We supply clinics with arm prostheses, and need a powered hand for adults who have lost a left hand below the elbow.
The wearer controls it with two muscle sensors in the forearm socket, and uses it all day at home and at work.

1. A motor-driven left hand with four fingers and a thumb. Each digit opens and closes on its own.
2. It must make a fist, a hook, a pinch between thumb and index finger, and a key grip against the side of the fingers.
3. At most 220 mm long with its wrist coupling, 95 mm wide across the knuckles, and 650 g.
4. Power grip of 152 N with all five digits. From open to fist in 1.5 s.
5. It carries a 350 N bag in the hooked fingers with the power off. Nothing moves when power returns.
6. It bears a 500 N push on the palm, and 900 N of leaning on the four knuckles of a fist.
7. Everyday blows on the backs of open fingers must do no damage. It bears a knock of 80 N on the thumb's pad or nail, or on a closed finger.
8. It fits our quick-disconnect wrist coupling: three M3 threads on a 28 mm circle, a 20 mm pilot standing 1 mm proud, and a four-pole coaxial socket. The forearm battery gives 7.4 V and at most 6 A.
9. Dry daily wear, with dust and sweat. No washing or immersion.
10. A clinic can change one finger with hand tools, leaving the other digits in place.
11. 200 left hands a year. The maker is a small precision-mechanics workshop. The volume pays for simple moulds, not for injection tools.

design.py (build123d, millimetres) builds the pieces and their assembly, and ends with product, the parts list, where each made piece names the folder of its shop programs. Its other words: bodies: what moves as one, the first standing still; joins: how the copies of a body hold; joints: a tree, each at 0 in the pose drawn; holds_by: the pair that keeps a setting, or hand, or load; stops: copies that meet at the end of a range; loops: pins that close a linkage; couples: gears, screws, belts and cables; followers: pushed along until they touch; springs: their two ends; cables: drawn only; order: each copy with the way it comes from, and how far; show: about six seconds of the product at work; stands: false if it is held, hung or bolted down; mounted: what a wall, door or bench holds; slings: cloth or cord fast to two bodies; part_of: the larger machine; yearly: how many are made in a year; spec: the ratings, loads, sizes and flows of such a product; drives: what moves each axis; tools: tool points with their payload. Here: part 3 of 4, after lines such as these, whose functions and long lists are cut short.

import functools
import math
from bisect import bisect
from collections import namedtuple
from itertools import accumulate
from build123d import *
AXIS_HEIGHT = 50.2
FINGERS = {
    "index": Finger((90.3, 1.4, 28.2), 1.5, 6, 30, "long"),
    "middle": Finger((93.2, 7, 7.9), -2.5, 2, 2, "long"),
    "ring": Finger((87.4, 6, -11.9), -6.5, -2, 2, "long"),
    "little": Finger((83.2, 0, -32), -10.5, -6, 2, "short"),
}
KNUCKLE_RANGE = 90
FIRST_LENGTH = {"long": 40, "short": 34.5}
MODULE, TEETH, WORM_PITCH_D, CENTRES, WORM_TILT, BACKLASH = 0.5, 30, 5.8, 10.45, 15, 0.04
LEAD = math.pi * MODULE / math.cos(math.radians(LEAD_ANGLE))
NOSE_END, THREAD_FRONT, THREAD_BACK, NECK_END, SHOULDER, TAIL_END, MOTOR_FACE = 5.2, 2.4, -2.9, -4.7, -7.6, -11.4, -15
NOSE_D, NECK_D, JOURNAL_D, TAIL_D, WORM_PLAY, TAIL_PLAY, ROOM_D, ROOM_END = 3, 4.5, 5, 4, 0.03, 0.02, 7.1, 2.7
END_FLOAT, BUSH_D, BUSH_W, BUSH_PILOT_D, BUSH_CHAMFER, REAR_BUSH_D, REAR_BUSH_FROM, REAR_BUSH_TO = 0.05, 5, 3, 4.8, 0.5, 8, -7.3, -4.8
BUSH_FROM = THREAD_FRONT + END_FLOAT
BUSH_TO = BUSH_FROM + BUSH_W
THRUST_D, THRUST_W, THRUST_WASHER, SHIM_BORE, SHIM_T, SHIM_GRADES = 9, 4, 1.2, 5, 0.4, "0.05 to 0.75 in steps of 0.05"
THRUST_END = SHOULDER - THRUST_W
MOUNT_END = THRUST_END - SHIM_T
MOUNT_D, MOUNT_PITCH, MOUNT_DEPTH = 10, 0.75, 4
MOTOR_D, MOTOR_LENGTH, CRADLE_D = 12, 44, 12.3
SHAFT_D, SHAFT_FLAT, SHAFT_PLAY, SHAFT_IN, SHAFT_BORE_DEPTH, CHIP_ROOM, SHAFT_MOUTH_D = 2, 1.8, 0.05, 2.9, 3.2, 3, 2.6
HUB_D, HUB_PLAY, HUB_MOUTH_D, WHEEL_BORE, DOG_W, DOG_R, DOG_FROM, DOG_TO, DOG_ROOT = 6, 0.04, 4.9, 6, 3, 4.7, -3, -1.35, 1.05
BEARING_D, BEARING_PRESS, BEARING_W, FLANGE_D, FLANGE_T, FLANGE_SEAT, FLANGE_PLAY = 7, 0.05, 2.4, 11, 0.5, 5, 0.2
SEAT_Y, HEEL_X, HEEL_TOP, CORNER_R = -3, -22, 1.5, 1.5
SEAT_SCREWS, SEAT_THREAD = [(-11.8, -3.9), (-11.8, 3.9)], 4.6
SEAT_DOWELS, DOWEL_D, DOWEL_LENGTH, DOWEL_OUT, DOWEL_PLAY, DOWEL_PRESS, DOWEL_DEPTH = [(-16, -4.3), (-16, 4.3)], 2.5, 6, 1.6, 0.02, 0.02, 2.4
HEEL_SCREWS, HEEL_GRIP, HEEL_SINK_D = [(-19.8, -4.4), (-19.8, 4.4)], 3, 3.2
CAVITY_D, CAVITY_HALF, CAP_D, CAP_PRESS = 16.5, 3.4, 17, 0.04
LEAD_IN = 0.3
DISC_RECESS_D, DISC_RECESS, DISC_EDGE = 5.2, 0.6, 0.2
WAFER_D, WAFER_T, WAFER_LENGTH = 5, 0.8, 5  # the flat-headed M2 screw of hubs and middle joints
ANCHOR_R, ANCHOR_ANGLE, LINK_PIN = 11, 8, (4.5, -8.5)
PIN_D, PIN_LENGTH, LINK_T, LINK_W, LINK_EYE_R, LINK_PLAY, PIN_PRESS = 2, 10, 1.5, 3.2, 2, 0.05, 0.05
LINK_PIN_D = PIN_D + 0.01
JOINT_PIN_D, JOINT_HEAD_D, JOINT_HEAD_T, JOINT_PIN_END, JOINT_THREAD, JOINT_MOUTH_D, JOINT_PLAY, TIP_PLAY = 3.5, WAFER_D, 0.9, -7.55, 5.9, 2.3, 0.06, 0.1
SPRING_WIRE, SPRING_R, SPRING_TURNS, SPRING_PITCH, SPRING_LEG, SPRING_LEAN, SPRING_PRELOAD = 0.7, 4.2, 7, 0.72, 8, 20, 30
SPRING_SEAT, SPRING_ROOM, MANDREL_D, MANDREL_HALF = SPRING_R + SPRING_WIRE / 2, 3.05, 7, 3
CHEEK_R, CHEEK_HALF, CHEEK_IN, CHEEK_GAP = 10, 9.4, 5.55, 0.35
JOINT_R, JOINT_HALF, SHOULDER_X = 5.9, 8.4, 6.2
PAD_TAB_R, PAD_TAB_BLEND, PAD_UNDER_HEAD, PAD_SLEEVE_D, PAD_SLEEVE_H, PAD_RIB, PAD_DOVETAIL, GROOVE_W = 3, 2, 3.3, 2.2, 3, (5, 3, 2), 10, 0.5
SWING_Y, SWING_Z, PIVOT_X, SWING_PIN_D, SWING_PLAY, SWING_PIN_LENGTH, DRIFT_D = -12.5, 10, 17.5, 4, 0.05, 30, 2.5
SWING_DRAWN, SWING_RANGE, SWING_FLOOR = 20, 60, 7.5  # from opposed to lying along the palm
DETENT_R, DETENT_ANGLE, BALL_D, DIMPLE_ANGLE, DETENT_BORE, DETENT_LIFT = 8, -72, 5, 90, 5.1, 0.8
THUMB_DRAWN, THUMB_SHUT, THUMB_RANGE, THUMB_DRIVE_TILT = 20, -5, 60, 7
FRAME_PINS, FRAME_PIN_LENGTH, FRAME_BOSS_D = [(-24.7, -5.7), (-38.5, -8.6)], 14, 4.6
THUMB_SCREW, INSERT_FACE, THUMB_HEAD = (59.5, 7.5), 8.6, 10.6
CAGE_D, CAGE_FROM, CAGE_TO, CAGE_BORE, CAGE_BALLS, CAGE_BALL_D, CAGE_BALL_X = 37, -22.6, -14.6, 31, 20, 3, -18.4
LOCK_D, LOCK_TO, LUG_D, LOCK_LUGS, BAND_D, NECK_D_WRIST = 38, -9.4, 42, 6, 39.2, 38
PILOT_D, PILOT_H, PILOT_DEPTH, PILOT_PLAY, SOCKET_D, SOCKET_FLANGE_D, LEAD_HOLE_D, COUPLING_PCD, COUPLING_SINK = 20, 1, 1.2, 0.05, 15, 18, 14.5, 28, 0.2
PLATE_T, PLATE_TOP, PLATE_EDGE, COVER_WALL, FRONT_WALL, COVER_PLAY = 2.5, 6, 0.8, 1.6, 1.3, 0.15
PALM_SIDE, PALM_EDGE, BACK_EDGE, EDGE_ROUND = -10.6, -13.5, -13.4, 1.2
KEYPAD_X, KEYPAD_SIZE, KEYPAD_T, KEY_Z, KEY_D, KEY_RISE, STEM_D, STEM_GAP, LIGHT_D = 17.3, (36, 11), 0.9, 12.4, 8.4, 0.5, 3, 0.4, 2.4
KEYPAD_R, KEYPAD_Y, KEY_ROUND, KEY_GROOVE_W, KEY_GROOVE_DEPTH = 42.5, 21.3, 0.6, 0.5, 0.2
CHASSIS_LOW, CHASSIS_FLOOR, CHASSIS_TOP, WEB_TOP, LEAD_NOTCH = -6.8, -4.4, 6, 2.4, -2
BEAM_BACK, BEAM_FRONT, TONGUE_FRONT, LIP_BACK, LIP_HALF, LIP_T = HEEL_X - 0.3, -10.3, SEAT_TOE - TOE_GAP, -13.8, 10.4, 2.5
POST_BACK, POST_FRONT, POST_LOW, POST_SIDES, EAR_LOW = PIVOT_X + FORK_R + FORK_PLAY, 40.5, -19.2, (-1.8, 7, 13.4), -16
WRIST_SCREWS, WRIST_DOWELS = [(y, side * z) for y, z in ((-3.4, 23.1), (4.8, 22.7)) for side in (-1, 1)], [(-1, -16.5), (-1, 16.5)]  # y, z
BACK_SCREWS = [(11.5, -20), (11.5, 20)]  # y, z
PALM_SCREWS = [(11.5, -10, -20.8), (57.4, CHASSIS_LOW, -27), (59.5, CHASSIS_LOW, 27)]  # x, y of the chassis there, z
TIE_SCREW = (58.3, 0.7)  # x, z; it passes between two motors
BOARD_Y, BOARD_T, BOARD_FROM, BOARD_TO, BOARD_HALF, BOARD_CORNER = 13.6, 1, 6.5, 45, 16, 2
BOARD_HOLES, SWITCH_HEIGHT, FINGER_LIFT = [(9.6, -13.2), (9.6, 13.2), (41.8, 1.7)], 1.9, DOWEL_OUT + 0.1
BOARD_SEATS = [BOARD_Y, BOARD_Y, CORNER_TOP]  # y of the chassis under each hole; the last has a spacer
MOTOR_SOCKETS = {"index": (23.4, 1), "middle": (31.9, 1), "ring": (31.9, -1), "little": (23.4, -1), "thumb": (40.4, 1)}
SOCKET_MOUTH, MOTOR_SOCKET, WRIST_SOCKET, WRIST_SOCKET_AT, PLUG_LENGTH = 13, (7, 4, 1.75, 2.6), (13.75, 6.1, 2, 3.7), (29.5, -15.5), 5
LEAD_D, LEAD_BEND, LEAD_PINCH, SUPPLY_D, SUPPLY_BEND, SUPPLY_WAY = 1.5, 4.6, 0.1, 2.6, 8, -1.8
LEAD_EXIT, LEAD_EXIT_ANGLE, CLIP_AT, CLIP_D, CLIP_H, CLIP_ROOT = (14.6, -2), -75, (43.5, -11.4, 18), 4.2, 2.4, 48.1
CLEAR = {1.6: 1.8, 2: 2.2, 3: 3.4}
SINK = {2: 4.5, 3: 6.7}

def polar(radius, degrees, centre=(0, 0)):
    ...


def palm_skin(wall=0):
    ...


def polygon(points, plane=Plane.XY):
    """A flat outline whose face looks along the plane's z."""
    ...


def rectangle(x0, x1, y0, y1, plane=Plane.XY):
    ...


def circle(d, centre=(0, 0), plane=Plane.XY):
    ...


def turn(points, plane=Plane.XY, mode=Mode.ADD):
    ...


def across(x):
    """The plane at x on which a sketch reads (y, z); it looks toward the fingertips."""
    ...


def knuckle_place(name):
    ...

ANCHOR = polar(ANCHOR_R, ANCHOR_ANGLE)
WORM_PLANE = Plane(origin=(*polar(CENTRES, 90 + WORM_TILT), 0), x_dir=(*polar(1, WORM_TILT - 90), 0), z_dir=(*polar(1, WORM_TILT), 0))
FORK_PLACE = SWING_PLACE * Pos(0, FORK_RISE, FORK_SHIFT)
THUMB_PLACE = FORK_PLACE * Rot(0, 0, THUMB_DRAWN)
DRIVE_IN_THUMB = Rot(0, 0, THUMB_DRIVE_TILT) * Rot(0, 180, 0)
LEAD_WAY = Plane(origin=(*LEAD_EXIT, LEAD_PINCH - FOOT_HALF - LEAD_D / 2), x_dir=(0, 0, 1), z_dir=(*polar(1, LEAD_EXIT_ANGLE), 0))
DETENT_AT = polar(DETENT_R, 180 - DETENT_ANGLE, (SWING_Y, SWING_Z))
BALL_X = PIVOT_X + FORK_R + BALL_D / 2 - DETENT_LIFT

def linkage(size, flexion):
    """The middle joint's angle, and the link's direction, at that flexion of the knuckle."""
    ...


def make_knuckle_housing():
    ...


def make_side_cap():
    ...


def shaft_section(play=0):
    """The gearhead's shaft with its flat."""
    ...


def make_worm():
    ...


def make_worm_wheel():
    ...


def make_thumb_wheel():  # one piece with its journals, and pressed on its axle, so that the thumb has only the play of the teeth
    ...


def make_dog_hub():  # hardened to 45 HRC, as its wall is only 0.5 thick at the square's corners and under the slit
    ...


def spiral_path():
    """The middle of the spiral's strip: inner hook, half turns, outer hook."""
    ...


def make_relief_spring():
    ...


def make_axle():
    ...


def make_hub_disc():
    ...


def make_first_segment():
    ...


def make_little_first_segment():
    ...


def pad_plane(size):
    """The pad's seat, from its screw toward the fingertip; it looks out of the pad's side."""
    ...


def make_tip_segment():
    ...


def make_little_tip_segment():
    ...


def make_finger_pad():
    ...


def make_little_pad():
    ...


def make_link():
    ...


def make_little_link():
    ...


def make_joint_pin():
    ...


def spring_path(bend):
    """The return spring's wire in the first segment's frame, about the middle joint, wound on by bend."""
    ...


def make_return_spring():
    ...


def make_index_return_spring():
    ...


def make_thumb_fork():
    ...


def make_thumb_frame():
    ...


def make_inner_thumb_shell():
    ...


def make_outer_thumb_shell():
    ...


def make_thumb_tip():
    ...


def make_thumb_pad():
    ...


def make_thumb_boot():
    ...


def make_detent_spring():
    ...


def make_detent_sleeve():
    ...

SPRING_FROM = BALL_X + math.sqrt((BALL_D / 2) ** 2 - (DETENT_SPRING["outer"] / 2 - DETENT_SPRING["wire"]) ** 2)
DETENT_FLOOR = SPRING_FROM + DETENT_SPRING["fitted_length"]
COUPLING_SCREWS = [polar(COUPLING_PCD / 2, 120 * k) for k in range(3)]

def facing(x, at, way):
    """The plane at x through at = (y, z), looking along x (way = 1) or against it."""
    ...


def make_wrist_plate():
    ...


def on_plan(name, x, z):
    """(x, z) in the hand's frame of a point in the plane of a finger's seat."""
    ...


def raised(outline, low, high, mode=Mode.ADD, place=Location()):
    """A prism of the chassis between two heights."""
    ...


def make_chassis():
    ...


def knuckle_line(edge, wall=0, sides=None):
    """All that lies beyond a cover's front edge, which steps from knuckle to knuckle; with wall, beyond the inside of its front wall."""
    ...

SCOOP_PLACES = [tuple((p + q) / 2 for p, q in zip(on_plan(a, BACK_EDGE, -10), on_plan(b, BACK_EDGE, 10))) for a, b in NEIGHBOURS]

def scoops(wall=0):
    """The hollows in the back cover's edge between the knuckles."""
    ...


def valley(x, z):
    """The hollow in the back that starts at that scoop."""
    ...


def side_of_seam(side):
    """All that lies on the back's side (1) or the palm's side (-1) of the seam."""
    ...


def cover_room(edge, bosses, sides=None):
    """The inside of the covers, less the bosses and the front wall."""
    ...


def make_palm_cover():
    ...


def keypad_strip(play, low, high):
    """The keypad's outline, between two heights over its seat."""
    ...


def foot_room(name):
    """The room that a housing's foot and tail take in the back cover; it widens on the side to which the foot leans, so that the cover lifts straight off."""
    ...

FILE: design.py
@functools.cache
def make_back_cover():
    with BuildPart() as bosses:
        raised(circle(5.2, TIE_SCREW), CHASSIS_TOP, 25)
        for y, z in BACK_SCREWS:
            with BuildSketch(across(PLATE_TOP)):
                with Locations((y + 4, z + math.copysign(0.9, z))):
                    RectangleRounded(13.2, 7, 2.5)
            extrude(amount=6)
        add(keypad_strip(2.4, -1.5, 5))
        add(scoops(FRONT_WALL))
    with BuildPart() as cover:
        add(palm_skin())
        for at in SCOOP_PLACES:
            add(valley(*at), mode=Mode.SUBTRACT)
        raised(knuckle_line(BACK_EDGE), -30, 30, Mode.SUBTRACT)
        extrude(side_of_seam(-1), amount=50, both=True, mode=Mode.SUBTRACT)
        add(cover_room(BACK_EDGE, bosses.part), mode=Mode.SUBTRACT)
        add([knuckle_place(name) * foot_room(name) for name in FINGERS], mode=Mode.SUBTRACT)
        add(scoops(), mode=Mode.SUBTRACT)
        raised([on_plan("index", 0, 6), on_plan("index", -22, 6), on_plan("little", -22, -6), on_plan("little", 0, -6), (95, 0)], -5, CHASSIS_TOP + 0.2, Mode.SUBTRACT)
        add(keypad_strip(0.2, 0, 5), mode=Mode.SUBTRACT)
        for z, d in ((-KEY_Z, KEY_D + 0.2), (0, LIGHT_D + 0.2), (KEY_Z, KEY_D + 0.2)):
            raised(circle(d, (KEYPAD_X, z)), STEM_END, 25, Mode.SUBTRACT)
        raised(circle(3, TIE_SCREW), CHASSIS_TOP, CHASSIS_TOP + 7.5, Mode.SUBTRACT)
        for at in BACK_SCREWS:
            extrude(circle(3, at, across(PLATE_TOP)), amount=5, mode=Mode.SUBTRACT)
    return cover.part


STEM_END = BOARD_Y + BOARD_T + SWITCH_HEIGHT + STEM_GAP


@functools.cache
def make_keypad():
    with BuildPart() as keypad:
        add(keypad_strip(0, 0, KEYPAD_T))
        for z in (-KEY_Z, KEY_Z):
            lean = math.degrees(math.asin(z / KEYPAD_R))
            key = Plane(origin=(KEYPAD_X, *polar(KEYPAD_R, lean, (KEYPAD_Y - KEYPAD_R, 0))), z_dir=(0, *polar(1, lean)))
            top = KEYPAD_T + KEY_RISE
            floor = KEYPAD_T - KEY_GROOVE_DEPTH - (KEY_D / 2 + KEY_GROOVE_W) ** 2 / (2 * KEYPAD_R)
            turn([(0, floor), (KEY_D + KEY_GROOVE_W, floor), (KEY_D + 2 * KEY_GROOVE_W, KEYPAD_T), (0, KEYPAD_T)], key, Mode.SUBTRACT)
            with BuildPart(key, mode=Mode.PRIVATE) as button:
                with Locations((0, 0, 0.2)):
                    Cylinder(KEY_D / 2, top - 0.2, align=(Align.CENTER, Align.CENTER, Align.MIN))
                fillet(button.edges().sort_by(Axis(key.origin, key.z_dir))[-1], KEY_ROUND)
            add(button.part)
            raised(circle(STEM_D, (KEYPAD_X, z)), STEM_END, key.origin.Y + 0.6)
        raised(circle(LIGHT_D, (KEYPAD_X, 0)), STEM_END, 25, Mode.SUBTRACT)
    return keypad.part


BOARD_PLACE = Plane(origin=(0, BOARD_Y, 0), x_dir=(1, 0, 0), z_dir=(0, 1, 0)).location


@functools.cache
def make_main_board():
    with BuildPart() as board:
        with BuildSketch():
            with Locations(((BOARD_FROM + BOARD_TO) / 2, 0)):
                RectangleRounded(BOARD_TO - BOARD_FROM, 2 * BOARD_HALF, BOARD_CORNER)
            with Locations(*[(x, -z) for x, z in BOARD_HOLES]):
                Circle(CLEAR[2] / 2, mode=Mode.SUBTRACT)
        extrude(amount=BOARD_T)
    return board.part


# ---------------------------------------------------------------- bought parts


@functools.cache
def make_cap_screw(d, length):
    head, key = {1.6: (3, 1.5), 2: (3.8, 1.5)}[d]
    with BuildPart() as screw:
        turn([(0, -length), (0.76 * d, -length), (d, 0.12 * d - length), (d, 0), (head, 0), (head, 0.9 * d), (0.93 * head, d), (0, d)])
        with BuildSketch(Plane.XY.offset(d)):
            RegularPolygon(key / 2, 6, major_radius=False)
        extrude(amount=-0.55 * d, mode=Mode.SUBTRACT)
    return screw.part


@functools.cache
def make_sunk_screw(d, length):  # with a six-lobe recess
    with BuildPart() as screw:
        turn([(0, -length), (0.8 * d, -length), (d, 0.1 * d - length), (d, (d - SINK[d]) / 2), (SINK[d], 0), (0, 0)])
        with BuildSketch():
            Circle(0.44 * d)
            with PolarLocations(0.47 * d, 6):
                Circle(0.15 * d, mode=Mode.SUBTRACT)
        extrude(amount=-0.44 * d, mode=Mode.SUBTRACT)
    return screw.part


@functools.cache
def make_wafer_screw():  # with a six-lobe recess
    with BuildPart() as screw:
        turn([(0, -WAFER_LENGTH), (1.6, -WAFER_LENGTH), (2, 0.2 - WAFER_LENGTH), (2, 0), (WAFER_D, 0), (WAFER_D, WAFER_T / 2), (0.7 * WAFER_D, WAFER_T), (0, WAFER_T)])
        with BuildSketch(Plane.XY.offset(WAFER_T)):
            Circle(0.88)
            with PolarLocations(0.94, 6):
                Circle(0.3, mode=Mode.SUBTRACT)
        extrude(amount=-0.6, mode=Mode.SUBTRACT)
    return screw.part


@functools.cache
def make_dowel(d, length):
    with BuildPart() as dowel:
        turn([(0, 0), (0.8 * d, 0), (d, 0.1 * d), (d, length - 0.1 * d), (0.8 * d, length), (0, length)])
    return dowel.part


@functools.cache
def make_sleeve(bore, outside, start, end):
    with BuildPart() as sleeve:
        turn([(bore, start), (outside, start), (outside, end), (bore, end)])
    return sleeve.part


@functools.cache
def make_hub_bearing():
    top, d = FLANGE_SEAT + FLANGE_T, BEARING_D + BEARING_PRESS
    with BuildPart() as bearing:
        turn([(HUB_D, top - BEARING_W), (d - LEAD_IN, top - BEARING_W), (d, top - BEARING_W + LEAD_IN), (d, FLANGE_SEAT), (FLANGE_D, FLANGE_SEAT), (FLANGE_D, top), (HUB_D, top)])
    return bearing.part


@functools.cache
def make_bush(bore, outside, start, end):  # with its lead-in toward the end
    with BuildPart() as bush:
        turn([(bore, start), (outside, start), (outside, end - 2 * BUSH_CHAMFER), (outside - 0.5, end), (bore, end)])
    return bush.part


@functools.cache
def make_gearmotor():
    nose, rear = MOUNT_END, MOTOR_FACE - MOTOR_LENGTH
    with BuildPart() as motor:
        turn([(0, rear), (MOTOR_D - 1, rear), (MOTOR_D, rear + 0.5), (MOTOR_D, rear + 5), (MOTOR_D - 0.4, rear + 5), (MOTOR_D - 0.4, rear + 27), (MOTOR_D, rear + 27), (MOTOR_D, MOTOR_FACE),
              (MOUNT_D, MOTOR_FACE), (MOUNT_D, nose), (SHAFT_D + 0.04, nose), (SHAFT_D + 0.04, MOTOR_FACE), (0, MOTOR_FACE)])
    return motor.part


@functools.cache
def make_gearmotor_shaft():
    with BuildPart() as shaft:
        turn([(0, MOTOR_FACE + 0.05), (SHAFT_D, MOTOR_FACE + 0.05), (SHAFT_D, TAIL_END - 0.3), (0, TAIL_END - 0.3)])
        extrude(Pos(0, 0, TAIL_END - 0.3) * shaft_section(), amount=SHAFT_IN + 0.3, dir=(0, 0, 1))
    return shaft.part


@functools.cache
def make_ball():
    with BuildPart() as ball:
        Sphere(BALL_D / 2)
    return ball.part


@functools.cache
def make_light_pipe():
    with BuildPart() as pipe:
        raised(circle(LIGHT_D, (KEYPAD_X, 0)), STEM_END - 0.5, KEYPAD_Y + KEYPAD_T)
    return pipe.part


def plug_nose(size, tight=0):
    """The keyed section that a plug and its socket share."""
    half, high = size[0] / 2 - 0.6 + tight, size[2] - 0.4
    return polygon([(-half, 0.4), (half, 0.4), (half, high), (0.5 - half, high), (-half, high - 0.5)])


@functools.cache
def make_socket(size):
    width, depth, height, nose = size
    with BuildPart() as socket:
        extrude(rectangle(-width / 2, width / 2, 0, height), amount=-depth)
        extrude(plug_nose(size), amount=-nose - 0.1, mode=Mode.SUBTRACT)
    return socket.part


@functools.cache
def make_plug(size):
    width, _, height, nose = size
    with BuildPart() as plug:
        extrude(rectangle(-width / 2, width / 2, 0.2, height - 0.1), amount=PLUG_LENGTH - nose)
        extrude(plug_nose(size, 0.02), amount=-nose)
    return plug.part


def cage_balls():
    return PolarLocations(CAGE_D / 2 - 0.85, CAGE_BALLS, 3)


@functools.cache
def make_coupling_cage():
    with BuildPart() as cage:
        turn([(CAGE_BORE + 1.6, CAGE_FROM), (CAGE_D - 1.2, CAGE_FROM), (CAGE_D, CAGE_FROM + 0.6), (CAGE_D, CAGE_TO), (CAGE_BORE + 1.6, CAGE_TO)], across(0))
        with BuildSketch(across(CAGE_BALL_X), mode=Mode.PRIVATE):
            places = cage_balls().local_locations
        for place in places:
            with BuildSketch(Plane(across(CAGE_BALL_X).location * place * Rot(0, 90, 0))):
                with Locations((CAGE_BALL_X - CAGE_TO, 0)):
                    SlotCenterToCenter(2 * (CAGE_TO - CAGE_BALL_X), CAGE_BALL_D + 0.1)
            extrude(amount=3, both=True, mode=Mode.SUBTRACT)
    return cage.part


@functools.cache
def make_coupling_balls():
    with BuildPart() as balls:
        turn([(CAGE_BORE + 0.1, CAGE_BALL_X - 1.5), (CAGE_BORE + 1.6, CAGE_BALL_X - 1.5), (CAGE_BORE + 1.6, CAGE_BALL_X + 1.5), (CAGE_BORE + 0.1, CAGE_BALL_X + 1.5)], across(0))
        with Locations(across(CAGE_BALL_X)):
            with cage_balls():
                Sphere(CAGE_BALL_D / 2)
    return balls.part


@functools.cache
def make_coupling_body():
    with BuildPart() as body:
        turn([(SOCKET_D, CAGE_FROM), (CAGE_BORE + 1.5, CAGE_FROM), (CAGE_BORE + 1.5, CAGE_BALL_X - 1.65), (CAGE_BORE, CAGE_BALL_X - 1.65), (CAGE_BORE, CAGE_BALL_X + 1.65), (CAGE_BORE + 1.5, CAGE_BALL_X + 1.65),
              (CAGE_BORE + 1.5, CAGE_TO + 0.05), (LOCK_D - 1.6, CAGE_TO + 0.05), (LOCK_D - 1.6, CAGE_TO + 0.7), (LOCK_D, CAGE_TO + 0.7), (LOCK_D, LOCK_TO), (LOCK_D - 1.4, LOCK_TO),
              (LOCK_D - 1.4, LOCK_TO + 0.6), (BAND_D, LOCK_TO + 0.6), (BAND_D, -6.4), (BAND_D - 0.6, -6.1), (BAND_D, -5.8), (BAND_D, -4.2), (NECK_D_WRIST - 1.4, -3.4), (NECK_D_WRIST - 1.4, -2.4),
              (NECK_D_WRIST, -1.6), (NECK_D_WRIST, 0), (PILOT_D, 0), (PILOT_D, PILOT_H), (SOCKET_FLANGE_D + 0.1, PILOT_H), (SOCKET_FLANGE_D + 0.1, 0), (SOCKET_D, 0)], across(0))
        with BuildSketch(across(CAGE_TO + 1.2)):
            with PolarLocations(LUG_D / 2 - 1.6, LOCK_LUGS, 2):
                RectangleRounded(3, 5, 0.6)
        extrude(amount=LOCK_TO - CAGE_TO - 1.2)
        with BuildSketch(across(LOCK_TO + 0.2)):
            with PolarLocations(BAND_D / 2, CAGE_BALLS):
                Rectangle(3, 3)
        extrude(amount=0.9, mode=Mode.SUBTRACT)
        for at in COUPLING_SCREWS:
            extrude(circle(3, at, across(0)), amount=-6, mode=Mode.SUBTRACT)
    return body.part


@functools.cache
def make_coaxial_socket():
    with BuildPart() as socket:
        turn([(0, PILOT_DEPTH), (SOCKET_FLANGE_D, PILOT_DEPTH), (SOCKET_FLANGE_D, 0), (SOCKET_D, 0), (SOCKET_D, CAGE_FROM + 1.5), (SOCKET_D - 1, CAGE_FROM + 1), (8, CAGE_FROM + 1), (8, -16), (6, -16), (6, -11),
              (3, -11), (3, -7), (0, -7)], across(0))
    return socket.part


# ---------------------------------------------------------------- where everything stands

HAND = Pos(0, 0, AXIS_HEIGHT)
DIGITS, LONG = [*FINGERS, "thumb"], [name for name in FINGERS if FINGERS[name].size == "long"]
FLEXION = {**{name: FINGERS[name].flexion for name in FINGERS}, "thumb": -THUMB_DRAWN - THUMB_DRIVE_TILT}
LINKAGE = {name: linkage(FINGERS[name].size, FLEXION[name]) for name in FINGERS}
FORK, THUMB = HAND * FORK_PLACE, HAND * THUMB_PLACE
HOUSING = {**{name: HAND * knuckle_place(name) for name in FINGERS}, "thumb": THUMB * DRIVE_IN_THUMB}
HUB = {name: HOUSING[name] * Rot(0, 0, -FLEXION[name]) for name in DIGITS}
DRIVE = {name: HOUSING[name] * WORM_PLANE.location for name in DIGITS}
WORM = {name: DRIVE[name] * Rot(0, 0, -TEETH * (FLEXION[name] + 90 + WORM_TILT) % 360) for name in DIGITS}
JOINT = {name: HUB[name] * Pos(FIRST_LENGTH[FINGERS[name].size], 0, 0) for name in FINGERS}
TIP = {**{name: JOINT[name] * Rot(0, 0, -LINKAGE[name][0]) for name in FINGERS}, "thumb": THUMB}
PAD = {name: TIP[name] * pad_plane(FINGERS[name].size).location for name in FINGERS}
LINK = {name: HOUSING[name] * Pos(*ANCHOR) * Rot(0, 0, LINKAGE[name][1]) for name in FINGERS}
SIDES = [Location(), Rot(180, 0, 0)]
# the index finger's pin goes in from the other side, where its head hides behind the middle finger
PIN = {name: JOINT[name] * SIDES[name == "index"] for name in FINGERS}
SOCKET = {name: HAND * Plane(origin=(x, BOARD_Y + BOARD_T, side * SOCKET_MOUTH), x_dir=(side, 0, 0), z_dir=(0, 0, side)).location for name, (x, side) in MOTOR_SOCKETS.items()}
SUPPLY = HAND * Plane(origin=(WRIST_SOCKET_AT[0], BOARD_Y, WRIST_SOCKET_AT[1]), x_dir=(1, 0, 0), z_dir=(0, 0, -1)).location
THUMB_SIDES = [THUMB * Pos(*THUMB_SCREW) * side for side in SIDES]


def along_x(x, at, way=1):
    return HAND * facing(x, at, way).location


def along_y(x, y, z, way=1):
    return HAND * Pos(x, y, z) * Rot(-90 * way, 0, 0)


BOARD_FIXINGS = [along_y(x, BOARD_Y + BOARD_T, z) for x, z in BOARD_HOLES]

if __name__ == "__main__":
    assembly = Compound(children=[
        HAND * make_coupling_cage(),  # Coupling cage-1
        HAND * make_coupling_balls(),  # Coupling balls-1
        HAND * make_coupling_body(),  # Coupling body-1
        HAND * make_coaxial_socket(),  # Coaxial socket-1
        HAND * make_wrist_plate(),  # Wrist plate-1
        *[along_x(PLATE_TOP - COUPLING_SINK, at) * make_sunk_screw(3, 10) for at in COUPLING_SCREWS],  # Coupling screw
        *[along_x(0, at, -1) * make_sunk_screw(3, 12) for at in WRIST_SCREWS],  # Wrist screw
        *[along_x(PLATE_TOP - DOWEL_OUT, at) * make_dowel(DOWEL_D, DOWEL_LENGTH) for at in WRIST_DOWELS],  # Wrist dowel
        HAND * make_chassis(),  # Chassis-1
        HAND * make_palm_cover(),  # Palm cover-1
        *[along_y(x, y - 1, z, -1) * make_cap_screw(2, 4) for x, y, z in PALM_SCREWS],  # Palm screw
        along_y(TIE_SCREW[0], CHASSIS_LOW - 1, TIE_SCREW[1], -1) * make_cap_screw(2, 20),  # Tie screw-1
        HAND * make_back_cover(),  # Back cover-1
        *[along_x(0, at, -1) * make_sunk_screw(2, 10) for at in BACK_SCREWS],  # Back screw
        *[along_x(PLATE_TOP, at, -1) * make_sleeve(2, 3, -4, 0) for at in BACK_SCREWS],  # Cover insert
        along_y(TIE_SCREW[0], CHASSIS_TOP, TIE_SCREW[1], -1) * make_sleeve(2, 3, -4, 0),  # Cover insert-3
        HAND * make_keypad(),  # Keypad-1
        HAND * make_light_pipe(),  # Light pipe-1
        HAND * BOARD_PLACE * make_main_board(),  # Main board-1
        BOARD_FIXINGS[2] * make_sleeve(CLEAR[2], 4, BOARD_SEATS[2] - BOARD_Y - BOARD_T, -BOARD_T),  # Board spacer-1
        *[place * make_cap_screw(2, 6) for place in BOARD_FIXINGS[:2]],  # Board screw
        BOARD_FIXINGS[2] * make_cap_screw(2, 12),  # Spacer screw-1
        *[SOCKET[name] * make_socket(MOTOR_SOCKET) for name in DIGITS],  # Motor socket
        *[SOCKET[name] * make_plug(MOTOR_SOCKET) for name in DIGITS],  # Motor plug
        SUPPLY * make_socket(WRIST_SOCKET),  # Wrist socket-1
        SUPPLY * make_plug(WRIST_SOCKET),  # Wrist plug-1
        *[HOUSING[name] * make_knuckle_housing() for name in DIGITS],  # Knuckle housing
        *[HOUSING[name] * Pos(0, 0, CAVITY_HALF) * make_side_cap() for name in DIGITS],  # Side cap
        *[HOUSING[name] * side * make_hub_bearing() for name in DIGITS for side in SIDES],  # Hub bearing
        *[HUB[name] * make_worm_wheel() for name in FINGERS],  # Worm wheel
        HUB["thumb"] * make_thumb_wheel(),  # Thumb wheel-1
        *[HUB[name] * make_dog_hub() for name in FINGERS],  # Dog hub
        *[HUB[name] * make_relief_spring() for name in FINGERS],  # Relief spring
        *[HUB[name] * make_axle() for name in DIGITS],  # Axle
        *[HUB[name] * side * make_hub_disc() for name in FINGERS for side in SIDES],  # Hub disc
        *[HUB[name] * side * Pos(0, 0, CHEEK_HALF - DISC_RECESS) * make_wafer_screw() for name in FINGERS for side in SIDES],  # Hub screw
        *[WORM[name] * make_worm() for name in DIGITS],  # Worm
        *[DRIVE[name] * make_bush(NOSE_D, BUSH_D, BUSH_FROM, BUSH_TO) for name in DIGITS],  # Worm bush
        *[DRIVE[name] * make_bush(JOURNAL_D, REAR_BUSH_D, REAR_BUSH_FROM, REAR_BUSH_TO) for name in DIGITS],  # Rear bush
        *[WORM[name] * make_sleeve(TAIL_D, THRUST_D, SHOULDER - THRUST_WASHER, SHOULDER) for name in DIGITS],  # Thrust washer
        *[DRIVE[name] * make_sleeve(TAIL_D + 0.2, THRUST_D, THRUST_END, SHOULDER - THRUST_WASHER - 0.02) for name in DIGITS],  # Thrust race
        *[DRIVE[name] * make_sleeve(SHIM_BORE, THRUST_D, MOUNT_END, THRUST_END) for name in DIGITS],  # Worm shim
        *[DRIVE[name] * make_gearmotor() for name in DIGITS],  # Gearmotor
        *[WORM[name] * make_gearmotor_shaft() for name in DIGITS],  # Gearmotor shaft
        *[HOUSING[name] * Pos(x, SEAT_Y - LIP_T, z) * Rot(90, 0, 0) * make_cap_screw(1.6, 6) for name in DIGITS for x, z in SEAT_SCREWS],  # Seat screw
        *[HOUSING[name] * Pos(x, SEAT_Y - HEEL_GRIP, z) * Rot(90, 0, 0) * make_cap_screw(1.6, 6) for name in DIGITS for x, z in HEEL_SCREWS],  # Heel screw
        *[HOUSING[name] * Pos(x, SEAT_Y + DOWEL_OUT, z) * Rot(90, 0, 0) * make_dowel(DOWEL_D, DOWEL_LENGTH) for name in DIGITS for x, z in SEAT_DOWELS],  # Seat dowel
        *[HUB[name] * make_first_segment() for name in LONG],  # First segment
        HUB["little"] * make_little_first_segment(),  # Little first segment-1
        *[TIP[name] * make_tip_segment() for name in LONG],  # Tip segment
        TIP["little"] * make_little_tip_segment(),  # Little tip segment-1
        *[TIP[name] * make_finger_pad() for name in LONG],  # Finger pad
        TIP["little"] * make_little_pad(),  # Little pad-1
        *[PAD[name] * make_sleeve(1.6, 2.6, -3, 0) for name in FINGERS],  # Pad insert
        *[PAD[name] * make_sleeve(1.7, PAD_SLEEVE_D, 0, PAD_SLEEVE_H) for name in FINGERS],  # Pad sleeve
        *[PAD[name] * Pos(0, 0, PAD_SLEEVE_H) * make_cap_screw(1.6, 6) for name in FINGERS],  # Pad screw
        *[LINK[name] * make_link() for name in LONG],  # Link
        LINK["little"] * make_little_link(),  # Little link-1
        *[place * Pos(*at, -PIN_LENGTH / 2) * make_dowel(LINK_PIN_D, PIN_LENGTH) for name in FINGERS for place, at in ((HOUSING[name], ANCHOR), (TIP[name], LINK_PIN))],  # Link pin
        *[PIN[name] * make_joint_pin() for name in FINGERS],  # Joint pin
        *[PIN[name] * Pos(0, 0, JOINT_PIN_END) * SIDES[1] * make_wafer_screw() for name in FINGERS],  # Joint screw
        *[JOINT[name] * make_sleeve(JOINT_PIN_D + 0.05, MANDREL_D, -MANDREL_HALF, MANDREL_HALF) for name in FINGERS],  # Spring sleeve
        JOINT["index"] * make_index_return_spring(),  # Index return spring-1
        *[JOINT[name] * make_return_spring() for name in DIGITS[1:4]],  # Return spring
        FORK * make_thumb_fork(),  # Thumb fork-1
        along_x(PLATE_TOP, (SWING_Y, SWING_Z)) * make_dowel(SWING_PIN_D, SWING_PIN_LENGTH),  # Swing pin-1
        along_x(BALL_X, DETENT_AT) * make_ball(),  # Detent ball-1
        along_x(SPRING_FROM, DETENT_AT) * make_detent_spring(),  # Detent spring-1
        along_x(POST_BACK, DETENT_AT) * make_detent_sleeve(),  # Detent sleeve-1
        HOUSING["thumb"] * make_thumb_frame(),  # Thumb frame-1
        *[HOUSING["thumb"] * Pos(*at, -FRAME_PIN_LENGTH / 2) * make_dowel(PIN_D, FRAME_PIN_LENGTH) for at in FRAME_PINS],  # Frame pin
        THUMB * make_inner_thumb_shell(),  # Inner thumb shell-1
        THUMB * make_outer_thumb_shell(),  # Outer thumb shell-1
        *[side * Pos(0, 0, INSERT_FACE) * make_sleeve(2, 3, -3, 0) for side in THUMB_SIDES],  # Thumb insert
        THUMB * make_thumb_tip(),  # Thumb tip-1
        *[side * Pos(0, 0, THUMB_HEAD) * make_sunk_screw(2, 5) for side in THUMB_SIDES],  # Thumb screw
        THUMB * make_thumb_pad(),  # Thumb pad-1
        HAND * make_thumb_boot(),  # Thumb boot-1
    ])


# ---------------------------------------------------------------- the product


def spot(place, *point):
    return [round(v, 4) for v in (place * Pos(*point)).position]


def way(place, *direction):
    return [round(v, 6) for v in ((place * Pos(*direction)).position - place.position).normalized()]


def one(piece, digit):
    """The copy of a piece that belongs to a digit."""
    if digit == "little" and piece in ("First segment", "Tip segment", "Link"):
        return f"Little {piece.lower()}-1"
    own = {("Finger pad", "little"): "Little pad-1", ("Finger pad", "thumb"): "Thumb pad-1", ("Worm wheel", "thumb"): "Thumb wheel-1", ("Tip segment", "thumb"): "Thumb tip-1", ("Return spring", "index"): "Index return spring-1"}
    return own.get((piece, digit)) or f"{piece}-{DIGITS.index(digit) + (piece != 'Return spring')}"


def two(piece, digit):
    return [f"{piece}-{2 * DIGITS.index(digit) + k}" for k in (1, 2)]


def several(piece, count):
    return [f"{piece}-{k + 1}" for k in range(count)]


def fixed_parts(digit):
    return [*(one(p, digit) for p in ("Knuckle housing", "Side cap", "Worm bush", "Rear bush", "Thrust race", "Worm shim", "Gearmotor")), *(c for p in ("Hub bearing", "Seat screw", "Heel screw", "Seat dowel") for c in two(p, digit))]


def hub_parts(finger):
    return [one("Dog hub", finger), one("Relief spring", finger), one("Axle", finger), *two("Hub disc", finger), *two("Hub screw", finger)]


def tip_parts(finger):
    return [one(p, finger) for p in ("Tip segment", "Finger pad", "Pad insert", "Pad sleeve", "Pad screw")]


def drive_joins(digit):
    housing, cap = one("Knuckle housing", digit), one("Side cap", digit)
    pairs = [(cap, housing), (one("Worm bush", digit), housing), *zip(two("Hub bearing", digit), (cap, housing)), (one("Rear bush", digit), housing),
             *((dowel, "Chassis-1" if digit in FINGERS else "Thumb frame-1") for dowel in two("Seat dowel", digit))]
    if digit in FINGERS:
        pairs += [*zip(two("Link pin", digit), (housing, one("Tip segment", digit))), (one("Pad insert", digit), one("Tip segment", digit)),
                  *((disc, one("First segment", digit)) for disc in two("Hub disc", digit))]
    else:
        pairs += [(one("Axle", digit), "Thumb wheel-1"), (one("Axle", digit), "Thumb fork-1"),
                  *((pin, copy) for pin in several("Frame pin", 2) for copy in ("Thumb frame-1", "Inner thumb shell-1", "Outer thumb shell-1"))]
    return [[a, b, "press"] for a, b in pairs]


THUMB_OPEN = THUMB_DRAWN - THUMB_SHUT - THUMB_RANGE


def finger_joints(name):
    axis = way(HOUSING[name], 0, 0, -1)
    hinge = lambda joint, on, moves, at, **more: {"name": f"{name} {joint}", "type": "hinge", "on": on, "moves": f"{name} {moves}", "at": at, "axis": axis, **more}
    return [
        hinge("knuckle", "palm", "wheel", spot(HOUSING[name], 0, 0, 0), range=[-FLEXION[name], KNUCKLE_RANGE - FLEXION[name]]),
        hinge("relief", f"{name} wheel", "first segment", spot(HOUSING[name], 0, 0, 0), range=[0, KNUCKLE_RANGE], after={f"{name} knuckle": -FLEXION[name]}),
        hinge("worm", "palm", "worm", spot(DRIVE[name], 0, 0, 0), axis=way(DRIVE[name], 0, 0, 1)),
        hinge("middle joint", f"{name} first segment", "tip", spot(JOINT[name], 0, 0, 0)),
        hinge("link", "palm", "link", spot(LINK[name], 0, 0, 0)),
    ]


def return_spring_ends(name):
    legs = spring_path(LINKAGE[name][0])
    return {"copy": one("Return spring", name), "from": [f"{name} first segment", spot(JOINT[name], *(legs[0] @ 0))], "to": [f"{name} tip", spot(JOINT[name], *(legs[2] @ 1))]}


def relief_spring_ends(name):
    strip = spiral_path()
    return {"copy": one("Relief spring", name), "from": [f"{name} first segment", spot(HUB[name], *(strip @ 0))], "to": [f"{name} wheel", spot(HUB[name], *(strip @ 1))]}

def put(copies, place=None, direction=None, travel=20, **more):
    step = {"put": [copies] if isinstance(copies, str) else list(copies), **more}
    return {**step, "from": way(place, *direction), "travel": travel} if place is not None else step


UP, DOWN, AHEAD, BEHIND, BACK, PALM = (0, 0, 1), (0, 0, -1), (1, 0, 0), (-1, 0, 0), (0, 1, 0), (0, -1, 0)


def drive_groups(digit):
    """What is built aside for a drive: the cap with its bearing, and a finger's wheel on its hub, with the spiral wound in."""
    place = HOUSING[digit]
    groups = {"cap": [put(one("Side cap", digit)), put(two("Hub bearing", digit)[0], place, UP, 5)]}
    if digit in FINGERS:
        groups["wheel"] = [put(one("Dog hub", digit)), put(one("Worm wheel", digit), place, UP, 11), put(one("Relief spring", digit), place, UP, 7)]
    return [{"group": f"{digit} {part} set", "steps": steps} for part, steps in groups.items()]


def drive_steps(digit):
    """A housing with its wheel, worm and motor."""
    place, axis = HOUSING[digit], DRIVE[digit]
    return [
        put(one("Knuckle housing", digit)),
        put(one("Worm bush", digit), axis, DOWN, 32),
        put(two("Hub bearing", digit)[1], place, DOWN, 6),
        put(f"@{digit} wheel set" if digit in FINGERS else "Thumb wheel-1", place, UP, 14),
        put(f"@{digit} cap set", place, UP, 5),
        put(one("Worm", digit), axis, DOWN, 32, lead=round(LEAD, 4), at=spot(axis, 0, 0, 0)),
        put(one("Rear bush", digit), axis, DOWN, 20),
        put([one("Thrust washer", digit), one("Thrust race", digit)], axis, DOWN, 18),
        put(one("Worm shim", digit), axis, DOWN, 14),  # gauged and picked at this step
        put([one("Gearmotor", digit), one("Gearmotor shaft", digit)], axis, DOWN, 18),
    ]


def hub_steps(finger):
    """The lower disc and its screw hold the axle while the upper disc goes on; a disc's two slots show how its square lies."""
    place, (upper, lower) = HUB[finger], zip(two("Hub disc", finger), two("Hub screw", finger))
    return [put(lower[0], place, DOWN, 9), put(one("Axle", finger), place, UP, 20), put(lower[1], place, DOWN, 9), *(put(copy, place, UP, 9) for copy in upper)]


def tip_steps(digit):
    return [put(one("Tip segment", digit)), *(put(one(piece, digit), PAD[digit], UP, 10) for piece in ("Pad insert", "Finger pad", "Pad sleeve", "Pad screw"))]


def finger_steps(name):
    return [
        *drive_groups(name),
        {"group": f"{name} tip", "steps": [*tip_steps(name), put([one("Return spring", name), one("Spring sleeve", name)], TIP[name], (*polar(1, 180 - SPRING_LEAN), 0), 16)]},
        {"group": f"{name} finger", "steps": [
            *drive_steps(name),
            put(one("Link", name), HOUSING[name], (*polar(1, ANCHOR_ANGLE), 0), 8),
            put(two("Link pin", name)[0], HOUSING[name], UP, 12),
            put(one("First segment", name), LINK[name], AHEAD, 60),
            *hub_steps(name),
            put(f"@{name} tip", HUB[name], AHEAD, 20),
            put(one("Joint pin", name), PIN[name], UP, 18),
            put(one("Joint screw", name), PIN[name], DOWN, 9),
            put(two("Link pin", name)[1], JOINT[name], UP, 14),
        ]},
    ]


def way_out(finger):
    """A finger is lifted off its dowels, and drawn out from under the board along its motor."""
    return [[round(length * v, 4) for v in direction] for length, direction in ((FINGER_LIFT, way(HOUSING[finger], *BACK)), (MOTOR_LENGTH - 2 * MOTOR_FACE, way(DRIVE[finger], *UP)))]


def laid(body, corners, radius):
    """Points of a cable that runs through the corners on one body, bent to that radius, each with the way that it runs there."""
    ways = [(b - a).normalized() for a, b in zip(corners, corners[1:])]
    points = [(corners[0], ways[0])]
    for corner, before, after in zip(corners[1:], ways, ways[1:]):
        half = math.radians(before.get_angle(after)) / 2
        reach, middle = radius * math.tan(half), (after - before).normalized() * (radius / math.cos(half) - radius)
        points += [(corner - before * reach, before), (corner + middle, (before + after).normalized()), (corner + after * reach, after)]
    return [[body, spot(Location(), *p), way(Location(), *d)] for p, d in (*points, (corners[-1], ways[-1]))]


def on(place, *points):
    return [(place * Pos(*p)).position for p in points]


# How far each lead runs straight out of its motor, and its corners from there to the board's edge
LEAD_OUT = 5
LEAD_RUNS = {"index": (16.5, []), "middle": (6.5, [(30, 4, 20.5)]), "ring": (9.5, [(24, 10, -12), (29, 3.5, -22.5)]), "little": (9.5, []),
             "thumb": (5.4, [(65.3, 11.3, 0), (47, 11.6, 0), (41, 8.6, -7.6), (24, 4.6, -7.8)])}
# The thumb's loop is 34 long from the thumb to the clip, which are 26 apart at most
THUMB_LOOP, THUMB_LEAD_RISE = [(30, -14.5, 15.5), (37.5, -20.5, 27)], (41, 6.5, 20)
SUPPLY_RUN = [(4.2, 0, 0), (14.5, 7.5, -4.5), (13, 9.5, -24.5)]


def motor_lead(digit):
    rear, level, grip = MOTOR_FACE - MOTOR_LENGTH, MOTOR_SOCKET[2] / 2, PLUG_LENGTH - MOTOR_SOCKET[3]
    straight, corners = LEAD_RUNS[digit]
    start, end = on(DRIVE[digit], (0, 0, rear), (0, 0, rear - straight)), on(SOCKET[digit], (0, level, grip + LEAD_OUT), (0, level, grip))
    if digit in FINGERS:
        through = laid("palm", [*start, *on(HAND, *corners), *end], LEAD_BEND)
    else:
        (x, y, z), (before, beyond) = CLIP_AT, on(THUMB * LEAD_WAY.location, (0, 0, -5.4), (0, 0, 13))
        loop = on(HAND, *THUMB_LOOP)
        middle = (loop[0] + loop[1]) / 2
        through = [*laid("thumb", [*start, *on(THUMB, *corners), before, beyond, loop[0], middle], LEAD_BEND)[:-1],
                   *laid("palm", [middle, loop[1], *on(HAND, (x, y - 5, z), (x, y + 7, z), THUMB_LEAD_RISE), *end], LEAD_BEND)[1:]]
    return {"d": LEAD_D, "finish": "grey plastic", "through": through}


def supply_lead():
    """It leaves the board at its edge, where a finger reaches its latch, in a loop that lets the plug come out."""
    level, grip = WRIST_SOCKET[2] / 2, PLUG_LENGTH - WRIST_SOCKET[3]
    return {"d": SUPPLY_D, "finish": "red plastic", "through": laid("palm", [*on(HAND, (PILOT_DEPTH, 0, 0), *SUPPLY_RUN), *on(SUPPLY, (0, level, grip + SUPPLY_BEND + 0.4), (0, level, grip))], SUPPLY_BEND)}


def made(name, material, finish, **more):
    return name, {"folder": name.lower().replace(" ", "_"), "material": material, "finish": finish, **more}


def female(d, pitch, start, end):
    return {"male": False, "d": d, "pitch": pitch, "from": list(start), "to": list(end)}


BLACK, RUBBER, ANODISED = "#1c1c1e plastic", "black rubber", "black anodised"
TOUGH_STEEL = "alloy steel 42CrMo4"  # sold quenched and tempered, 30 HRC
GEAR_STEEL = "case-hardening steel 16MnCr5"
GEARMOTOR = "DC motor 12 mm 7.4 V 6 W, coreless, with 35:1 high-power gearhead and two-channel magnetic encoder"
COUPLING = "quick-disconnect wrist coupling with indexing detent"
WAFER_SCREW = {"bought": f"wafer head screw M2x{WAFER_LENGTH}, six-lobe, head {WAFER_D} x {WAFER_T}", "material": "stainless steel 304", "grams": 0.2,
               "threads": [{"male": True, "d": 2, "pitch": 0.4, "from": [0, 0, 0], "to": [0, 0, -WAFER_LENGTH]}]}
DOWEL = {"bought": f"hardened dowel pin ISO 8734 C1 {DOWEL_D}x{DOWEL_LENGTH}", "material": "stainless steel 420", "finish": "stainless steel", "grams": 0.22}
# The gearhead gives 0.145 N m running and 0.163 N m at the bridge's 1.15 A; times 30 teeth, times 0.43 for the greased worm set and 0.92 for its bushes. 13125 rpm at the motor are 75 degrees a second.
# A finger opens through its spiral, which gives 0.06 to 0.12 N m; the thumb has the full torque both ways
RATED, PEAK, SPEED = 1.7, 1.9, 75
GRIP, HOOK, PUSH, LEAN = 152, 350, 500, 900
KNOCK = 80

product = {
    "name": "Myoelectric hand, left",
    "yearly": 200,
    "pieces": {
        **dict([
            made("Wrist plate", "aluminium 6061-T6", "aluminium"),
            made("Chassis", "aluminium 7075-T6", ANODISED),
            made("Palm cover", "PA12", BLACK),
            made("Back cover", "PA12", BLACK),
            made("Keypad", "rubber EPDM", "#2a2a2d plastic"),
            made("Main board", "FR4", "green plastic"),
            made("Knuckle housing", "aluminium 7075-T6", "aluminium"),
            made("Side cap", "aluminium 7075-T6", "aluminium"),
            made("Worm", GEAR_STEEL, "steel"),
            made("Worm wheel", GEAR_STEEL, "blackened steel"),
            made("Thumb wheel", GEAR_STEEL, "blackened steel"),
            made("Dog hub", TOUGH_STEEL, "nickel"),
            made("Relief spring", "spring steel", "blackened steel"),
            made("Axle", TOUGH_STEEL, "nickel"),
            made("Hub disc", TOUGH_STEEL, "nickel"),
            made("First segment", "PA12", BLACK),
            made("Little first segment", "PA12", BLACK),
            made("Tip segment", "PA12", BLACK),
            made("Little tip segment", "PA12", BLACK),
            made("Finger pad", "rubber NBR", RUBBER),
            made("Little pad", "rubber NBR", RUBBER),
            made("Link", "stainless spring steel 301", "stainless steel"),
            made("Little link", "stainless spring steel 301", "stainless steel"),
            made("Joint pin", "stainless steel 303", "stainless steel"),
            made("Return spring", "stainless spring steel 301", "stainless steel"),
            made("Index return spring", "stainless spring steel 301", "stainless steel"),
            made("Thumb fork", TOUGH_STEEL, "blackened steel"),
            made("Detent spring", "spring steel", "blackened steel"),
            made("Detent sleeve", "stainless steel 303", "stainless steel"),
            made("Thumb frame", "aluminium 7075-T6", ANODISED),
            made("Inner thumb shell", "PA12", BLACK),
            made("Outer thumb shell", "PA12", BLACK),
            made("Thumb tip", "PA12", BLACK),
            made("Thumb pad", "rubber NBR", RUBBER),
            made("Thumb boot", "rubber CR", RUBBER),
        ]),
        "Coupling cage": {"bought": COUPLING, "material": "stainless steel 304", "finish": "blackened steel", "grams": 12},
        "Coupling balls": {"bought": COUPLING, "material": "stainless steel 420", "finish": "chrome", "grams": 4},
        "Coupling body": {"bought": COUPLING, "material": "aluminium 7075-T6", "finish": ANODISED, "grams": 46, "threads": [female(3, 0.5, (0, *at), (-6, *at)) for at in COUPLING_SCREWS]},
        "Coaxial socket": {"bought": "coaxial wrist socket, 4 poles, 6 A", "material": "PA6-GF30", "finish": "black plastic", "grams": 5},
        "Gearmotor": {"bought": GEARMOTOR, "material": "stainless steel 304", "finish": "steel", "grams": 26,
                      "threads": [{"male": True, "d": MOUNT_D, "pitch": MOUNT_PITCH, "from": [0, 0, MOTOR_FACE], "to": [0, 0, MOUNT_END]}]},
        "Gearmotor shaft": {"bought": GEARMOTOR, "material": "stainless steel 420", "finish": "steel", "grams": 0.2},
        "Hub bearing": {"bought": "flanged plastic plain bearing, iglidur G, 6x7x2.4", "material": "PA6-GF30", "finish": "dark grey plastic", "grams": 0.08},
        "Rear bush": {"bought": "self-lubricating bush, bronze lined with PTFE, 5x8x2.5", "material": "phosphor bronze", "finish": "bronze", "grams": 0.6},
        "Worm shim": {"bought": f"graded shim ring {SHIM_BORE} x {THRUST_D}, {SHIM_GRADES}, picked to fit", "material": "stainless spring steel 301", "finish": "stainless steel", "grams": 0.14},
        "Thrust washer": {"bought": "thrust ball bearing F4-9M 4x9x4", "material": "bearing steel 100Cr6", "finish": "steel", "grams": 0.45},
        "Thrust race": {"bought": "thrust ball bearing F4-9M 4x9x4", "material": "bearing steel 100Cr6", "finish": "steel", "grams": 0.75},
        "Spring sleeve": {"bought": "plastic spacer for M3.5, 7 x 6", "material": "PA6-GF30", "finish": "dark grey plastic", "grams": 0.2},
        "Pad sleeve": {"bought": "spacer 1.7 x 2.2 x 3", "material": "stainless steel 304", "finish": "stainless steel", "grams": 0.04},
        "Worm bush": {"bought": "solid bronze bush CuSn8 3x5x3", "material": "phosphor bronze", "finish": "bronze", "grams": 0.3},
        "Light pipe": {"bought": "light pipe 2.4 x 7.5", "material": "PC", "finish": "clear", "grams": 0.05},
        "Board spacer": {"bought": "spacer 2.2 x 4 x 6", "material": "PA6", "finish": "white plastic", "grams": 0.05},
        "Coupling screw": {"bought": "ISO10642 M3x10"},
        "Wrist screw": {"bought": "ISO10642 M3x12"},
        "Back screw": {"bought": "ISO10642 M2x10"},
        "Palm screw": {"bought": "ISO4762 M2x4"},
        "Tie screw": {"bought": "ISO4762 M2x20"},
        "Board screw": {"bought": "ISO4762 M2x6"},
        "Spacer screw": {"bought": "ISO4762 M2x12"},
        "Motor socket": {"bought": "header Hirose DF52-6S-0.8H, 6 poles, 2 A, with lock", "material": "PA6-GF30", "finish": "#e8e0c8 plastic", "grams": 0.08},
        "Motor plug": {"bought": "plug Hirose DF52-6P-0.8C, 6 poles, 2 A, with lock", "material": "PBT-GF30", "finish": "white plastic", "grams": 0.04},
        "Wrist socket": {"bought": "header Molex Pico-Lock 504050-0691, 6 poles, 3 A each", "material": "PA6-GF30", "finish": "black plastic", "grams": 0.25},
        "Wrist plug": {"bought": "plug Molex Pico-Lock 504051-0601, 6 poles, 3 A each", "material": "PA6-GF30", "finish": "black plastic", "grams": 0.1},
        "Hub screw": {**WAFER_SCREW, "finish": "stainless steel"},
        "Joint screw": {**WAFER_SCREW, "finish": "blackened steel"},
        "Thumb screw": {"bought": "ISO10642 M2x5", "finish": "blackened steel"},
        "Seat screw": {"bought": "ISO4762 M1.6x6 10.9", "finish": "nickel"},
        "Heel screw": {"bought": "ISO4762 M1.6x6 10.9", "finish": "nickel"},  # as the seat screws, so that a clinic can't mix them up
        "Pad screw": {"bought": "ISO4762 M1.6x6", "finish": "stainless steel"},
        "Cover insert": {"bought": "INSERT M2x4"},
        "Thumb insert": {"bought": "INSERT M2x3"},
        "Pad insert": {"bought": "INSERT M1.6x3"},
        "Link pin": {"bought": f"oversize hardened dowel pin {LINK_PIN_D:g} m6 x {PIN_LENGTH}", "material": "stainless steel 420", "finish": "stainless steel", "grams": 0.24},
        "Frame pin": {"bought": f"hardened dowel pin ISO 8734 C1 {PIN_D}x{FRAME_PIN_LENGTH}", "material": "stainless steel 420", "finish": "stainless steel", "grams": 0.34},
        "Seat dowel": DOWEL,
        "Wrist dowel": DOWEL,
        "Swing pin": {"bought": f"ISO2338 {SWING_PIN_D}x{SWING_PIN_LENGTH}"},
        "Detent ball": {"bought": f"BALL {BALL_D}"},
    },
    "bodies": {
        "forearm": ["Coupling cage-1", "Coupling balls-1"],
        "palm": ["Coupling body-1", "Coaxial socket-1", "Wrist plate-1", "Chassis-1", "Palm cover-1", "Back cover-1", "Keypad-1", "Light pipe-1", "Main board-1", "Tie screw-1", "Swing pin-1", "Thumb boot-1",
                 "Detent spring-1", "Detent sleeve-1", *several("Coupling screw", 3), *several("Wrist screw", 4), *several("Wrist dowel", 2), *several("Palm screw", 3), *several("Back screw", 2), *several("Cover insert", 3),
                 "Board spacer-1", "Spacer screw-1", *several("Board screw", 2), *several("Motor socket", 5), *several("Motor plug", 5), "Wrist socket-1", "Wrist plug-1",
                 *(copy for name in FINGERS for copy in (*fixed_parts(name), two("Link pin", name)[0]))],
        **{f"{name} worm": [one(p, name) for p in ("Worm", "Thrust washer", "Gearmotor shaft")] for name in DIGITS},
        **{f"{name} wheel": [one("Worm wheel", name)] for name in FINGERS},
        **{f"{name} first segment": [*(one(p, name) for p in ("First segment", "Joint pin", "Joint screw", "Return spring", "Spring sleeve")), *hub_parts(name)] for name in FINGERS},
        **{f"{name} tip": [*tip_parts(name), two("Link pin", name)[1]] for name in FINGERS},
        **{f"{name} link": [one("Link", name)] for name in FINGERS},
        "thumb fork": ["Thumb fork-1", "Thumb wheel-1", one("Axle", "thumb")],
        "thumb": ["Thumb frame-1", "Inner thumb shell-1", "Outer thumb shell-1", *several("Frame pin", 2), *several("Thumb insert", 2), *several("Thumb screw", 2), *fixed_parts("thumb"), "Thumb tip-1", "Thumb pad-1"],
        "detent": ["Detent ball-1"],
    },
    # Screws in metal, and the gearhead's nose, go in with medium thread locker, which no join names
    "joins": [
        *(join for name in DIGITS for join in drive_joins(name)),
        # the inserts, here and under the pads, are knurled and melted in
        *([insert, "Back cover-1", "press"] for insert in several("Cover insert", 3)),
        ["Thumb insert-1", "Inner thumb shell-1", "press"], ["Thumb insert-2", "Outer thumb shell-1", "press"],
        ["Coaxial socket-1", "Coupling body-1", "press"], ["Swing pin-1", "Chassis-1", "press"], ["Detent sleeve-1", "Chassis-1", "press"], *([dowel, "Chassis-1", "press"] for dowel in several("Wrist dowel", 2)),
        ["Keypad-1", "Back cover-1", "glue"], ["Light pipe-1", "Back cover-1", "glue"], ["Thumb pad-1", "Thumb tip-1", "glue"],
        *(["Thumb boot-1", copy, "glue"] for copy in ("Palm cover-1", "Wrist plate-1", "Inner thumb shell-1", "Outer thumb shell-1")),
        *([socket, "Main board-1", "solder"] for socket in (*several("Motor socket", 5), "Wrist socket-1")),
        # all plugs latch in their sockets, and come off by hand
        *([one("Motor plug", name), one("Motor socket", name), "press"] for name in DIGITS), ["Wrist plug-1", "Wrist socket-1", "press"],
    ],
    "joints": [
        {"name": "wrist rotation", "type": "hinge", "on": "forearm", "moves": "palm", "at": spot(HAND, CAGE_BALL_X, 0, 0), "axis": [1, 0, 0], "holds_by": ["Coupling cage-1", "Coupling body-1"]},
        *(joint for name in FINGERS for joint in finger_joints(name)),
        {"name": "thumb swing", "type": "hinge", "on": "palm", "moves": "thumb fork", "at": spot(HAND, PIVOT_X, SWING_Y, SWING_Z), "axis": [-1, 0, 0], "range": [0, SWING_RANGE],
         "holds_by": ["Detent ball-1", "Thumb fork-1"]},
        {"name": "thumb detent", "type": "slide", "on": "palm", "moves": "detent", "at": spot(HAND, BALL_X, *DETENT_AT), "axis": [1, 0, 0], "range": [0, DETENT_LIFT]},
        {"name": "thumb flexion", "type": "hinge", "on": "thumb fork", "moves": "thumb", "at": spot(FORK, 0, 0, 0), "axis": way(FORK, *DOWN), "range": [THUMB_OPEN, THUMB_OPEN + THUMB_RANGE]},
        {"name": "thumb worm", "type": "hinge", "on": "thumb", "moves": "thumb worm", "at": spot(DRIVE["thumb"], 0, 0, 0), "axis": way(DRIVE["thumb"], *UP)},
    ],
    "stops": [
        *({"joint": f"{name} relief", "at": end, "between": [one("Dog hub", name), one("Worm wheel", name)]} for name in FINGERS for end in (0, KNUCKLE_RANGE)),
        *({"joint": f"{name} knuckle", "at": end - FLEXION[name], "between": [one("Worm wheel", name), one("Knuckle housing", name)]} for name in FINGERS for end in (0, KNUCKLE_RANGE)),
        *({"joint": "thumb flexion", "at": THUMB_OPEN + end, "between": ["Thumb wheel-1", one("Knuckle housing", "thumb")]} for end in (0, THUMB_RANGE)),
        *({"joint": "thumb swing", "at": end, "between": ["Thumb fork-1", "Chassis-1"]} for end in (0, SWING_RANGE)),
    ],
    "loops": [{"between": [f"{name} link", f"{name} tip"], "at": spot(TIP[name], *LINK_PIN, 0), "axis": way(TIP[name], *DOWN)} for name in FINGERS],
    "couples": [{"follows": f"{name} worm", "drive": f"{name} knuckle" if name in FINGERS else "thumb flexion", "ratio": -TEETH, "between": [one("Worm", name), one("Worm wheel", name)]} for name in DIGITS],
    "followers": [
        *({"joint": f"{name} relief", "between": [one("Dog hub", name), one("Worm wheel", name)], "toward": -1} for name in FINGERS),
        {"joint": "thumb detent", "between": ["Detent ball-1", "Thumb fork-1"], "toward": -1},
    ],
    "springs": [
        *(ends(name) for ends in (relief_spring_ends, return_spring_ends) for name in FINGERS),
        {"copy": "Detent spring-1", "from": ["detent", spot(HAND, SPRING_FROM, *DETENT_AT)], "to": ["palm", spot(HAND, DETENT_FLOOR, *DETENT_AT)]},
    ],
    "slings": [["Thumb boot-1", "palm", "thumb"]],
    # 7.4 V, 5.8 A for a moment with all five at their limit: from the limb's protected battery, behind its power button, through the coaxial socket and two cores a pole to the board's 6.3 A fuse and the bridges
    # 3.3 V, 0.15 A: from the board's 0.5 A step-down converter, which loses 0.06 W, to the radio controller, the five encoders, the two keys and the light
    # Each motor: one bridge of a DRV8411, limited to 1.15 A, whose shunt the controller reads to set the grip and to cut at stall; its encoder: two inputs in quadrature; all through that digit's six-core lead
    # Nothing moves at power-up: the worms have kept each digit in place, and the controller reads its count back from a log in its flash. It writes there at each stop, and when the supply fails;
    # for that, 100 uF behind a diode keep it and the encoders alive for 2 ms. A digit opens only on command, and starts at the full 1.15 A, as a worm that was driven tight takes up to a third of that to free
    # A stall is taken for the open stop only after the digit has run freely, and within 5 degrees of the stored datum; with no valid count, the hand asks for a long opening signal and homes on that
    # The two muscle sensors: two analogue inputs behind dividers, through the wrist lead. There are no brakes, as the worms hold; the power button cuts all drives
    "cables": [*(motor_lead(name) for name in DIGITS), supply_lead()],
    "drives": [{"joint": f"{name} knuckle" if name in FINGERS else "thumb flexion", "by": [one("Gearmotor", name), one("Gearmotor shaft", name)], "rated": RATED, "peak": PEAK, "speed": SPEED} for name in DIGITS],
    # a power grip bears in the crook of each digit, where the tool point stands; a pinch between the pads is 20 N
    "tools": [{"on": one("Tip segment", name), "at": spot(TIP[name], SHOULDER_X, -9.5, 0) if name in FINGERS else spot(THUMB, 50, -7.6, 0), "payload_kg": round(GRIP / 5 / 9.81, 1)} for name in DIGITS],
    "order": [
        *(step for name in FINGERS for step in finger_steps(name)),
        {"group": "thumb tip", "steps": [put("Thumb tip-1"), put("Thumb pad-1", THUMB, (0.4, -1, 0), 20)]},
        *({"group": f"{side.lower()} shell", "steps": [put(f"{side} thumb shell-1"), put(f"Thumb insert-{k + 1}", THUMB_SIDES[k], UP, 8)]} for k, side in enumerate(("Inner", "Outer"))),
        *drive_groups("thumb"),
        {"group": "frame", "steps": [put("Thumb frame-1"), put(two("Seat dowel", "thumb"), HOUSING["thumb"], BACK, 8), put(several("Frame pin", 2), HOUSING["thumb"], UP, 15)]},
        {"group": "thumb", "steps": [
            *drive_steps("thumb"),
            put("Thumb fork-1", FORK, PALM, 26), put(one("Axle", "thumb"), FORK, UP, 20),
            put("@frame", HOUSING["thumb"], PALM, 8), put([*two("Seat screw", "thumb"), *two("Heel screw", "thumb")], HOUSING["thumb"], PALM, 9),
            put("@inner shell", THUMB, UP, 25), put("@outer shell", THUMB, DOWN, 32),
            put("@thumb tip", THUMB, AHEAD, 20),
            *(put(f"Thumb screw-{k + 1}", side, UP, 8) for k, side in enumerate(THUMB_SIDES)),
        ]},
        {"group": "back", "steps": [put("Back cover-1"), put(several("Cover insert", 2), HAND, BEHIND, 10), put("Cover insert-3", HAND, PALM, 15), put("Keypad-1", HAND, BACK, 12), put("Light pipe-1", HAND, BACK, 12)]},
        {"group": "wrist", "steps": [put(["Coupling body-1", "Coupling cage-1", "Coupling balls-1"]), put("Coaxial socket-1", HAND, AHEAD, 26), put("Wrist plate-1", HAND, AHEAD, 9),
                                     put(several("Coupling screw", 3), HAND, AHEAD, 12)]},
        {"group": "board", "steps": [put("Main board-1"), put(several("Motor socket", 5), HAND, BACK, 8), put("Wrist socket-1", HAND, PALM, 8)]},
        put("Chassis-1"),
        *(put(two("Seat dowel", name), HOUSING[name], BACK, 8) for name in FINGERS), put(several("Wrist dowel", 2), HAND, BEHIND, 8),
        put("Detent spring-1", HAND, BEHIND, 14), put("Detent ball-1", HAND, BEHIND, 7), put("Detent sleeve-1", HAND, BEHIND, 8),
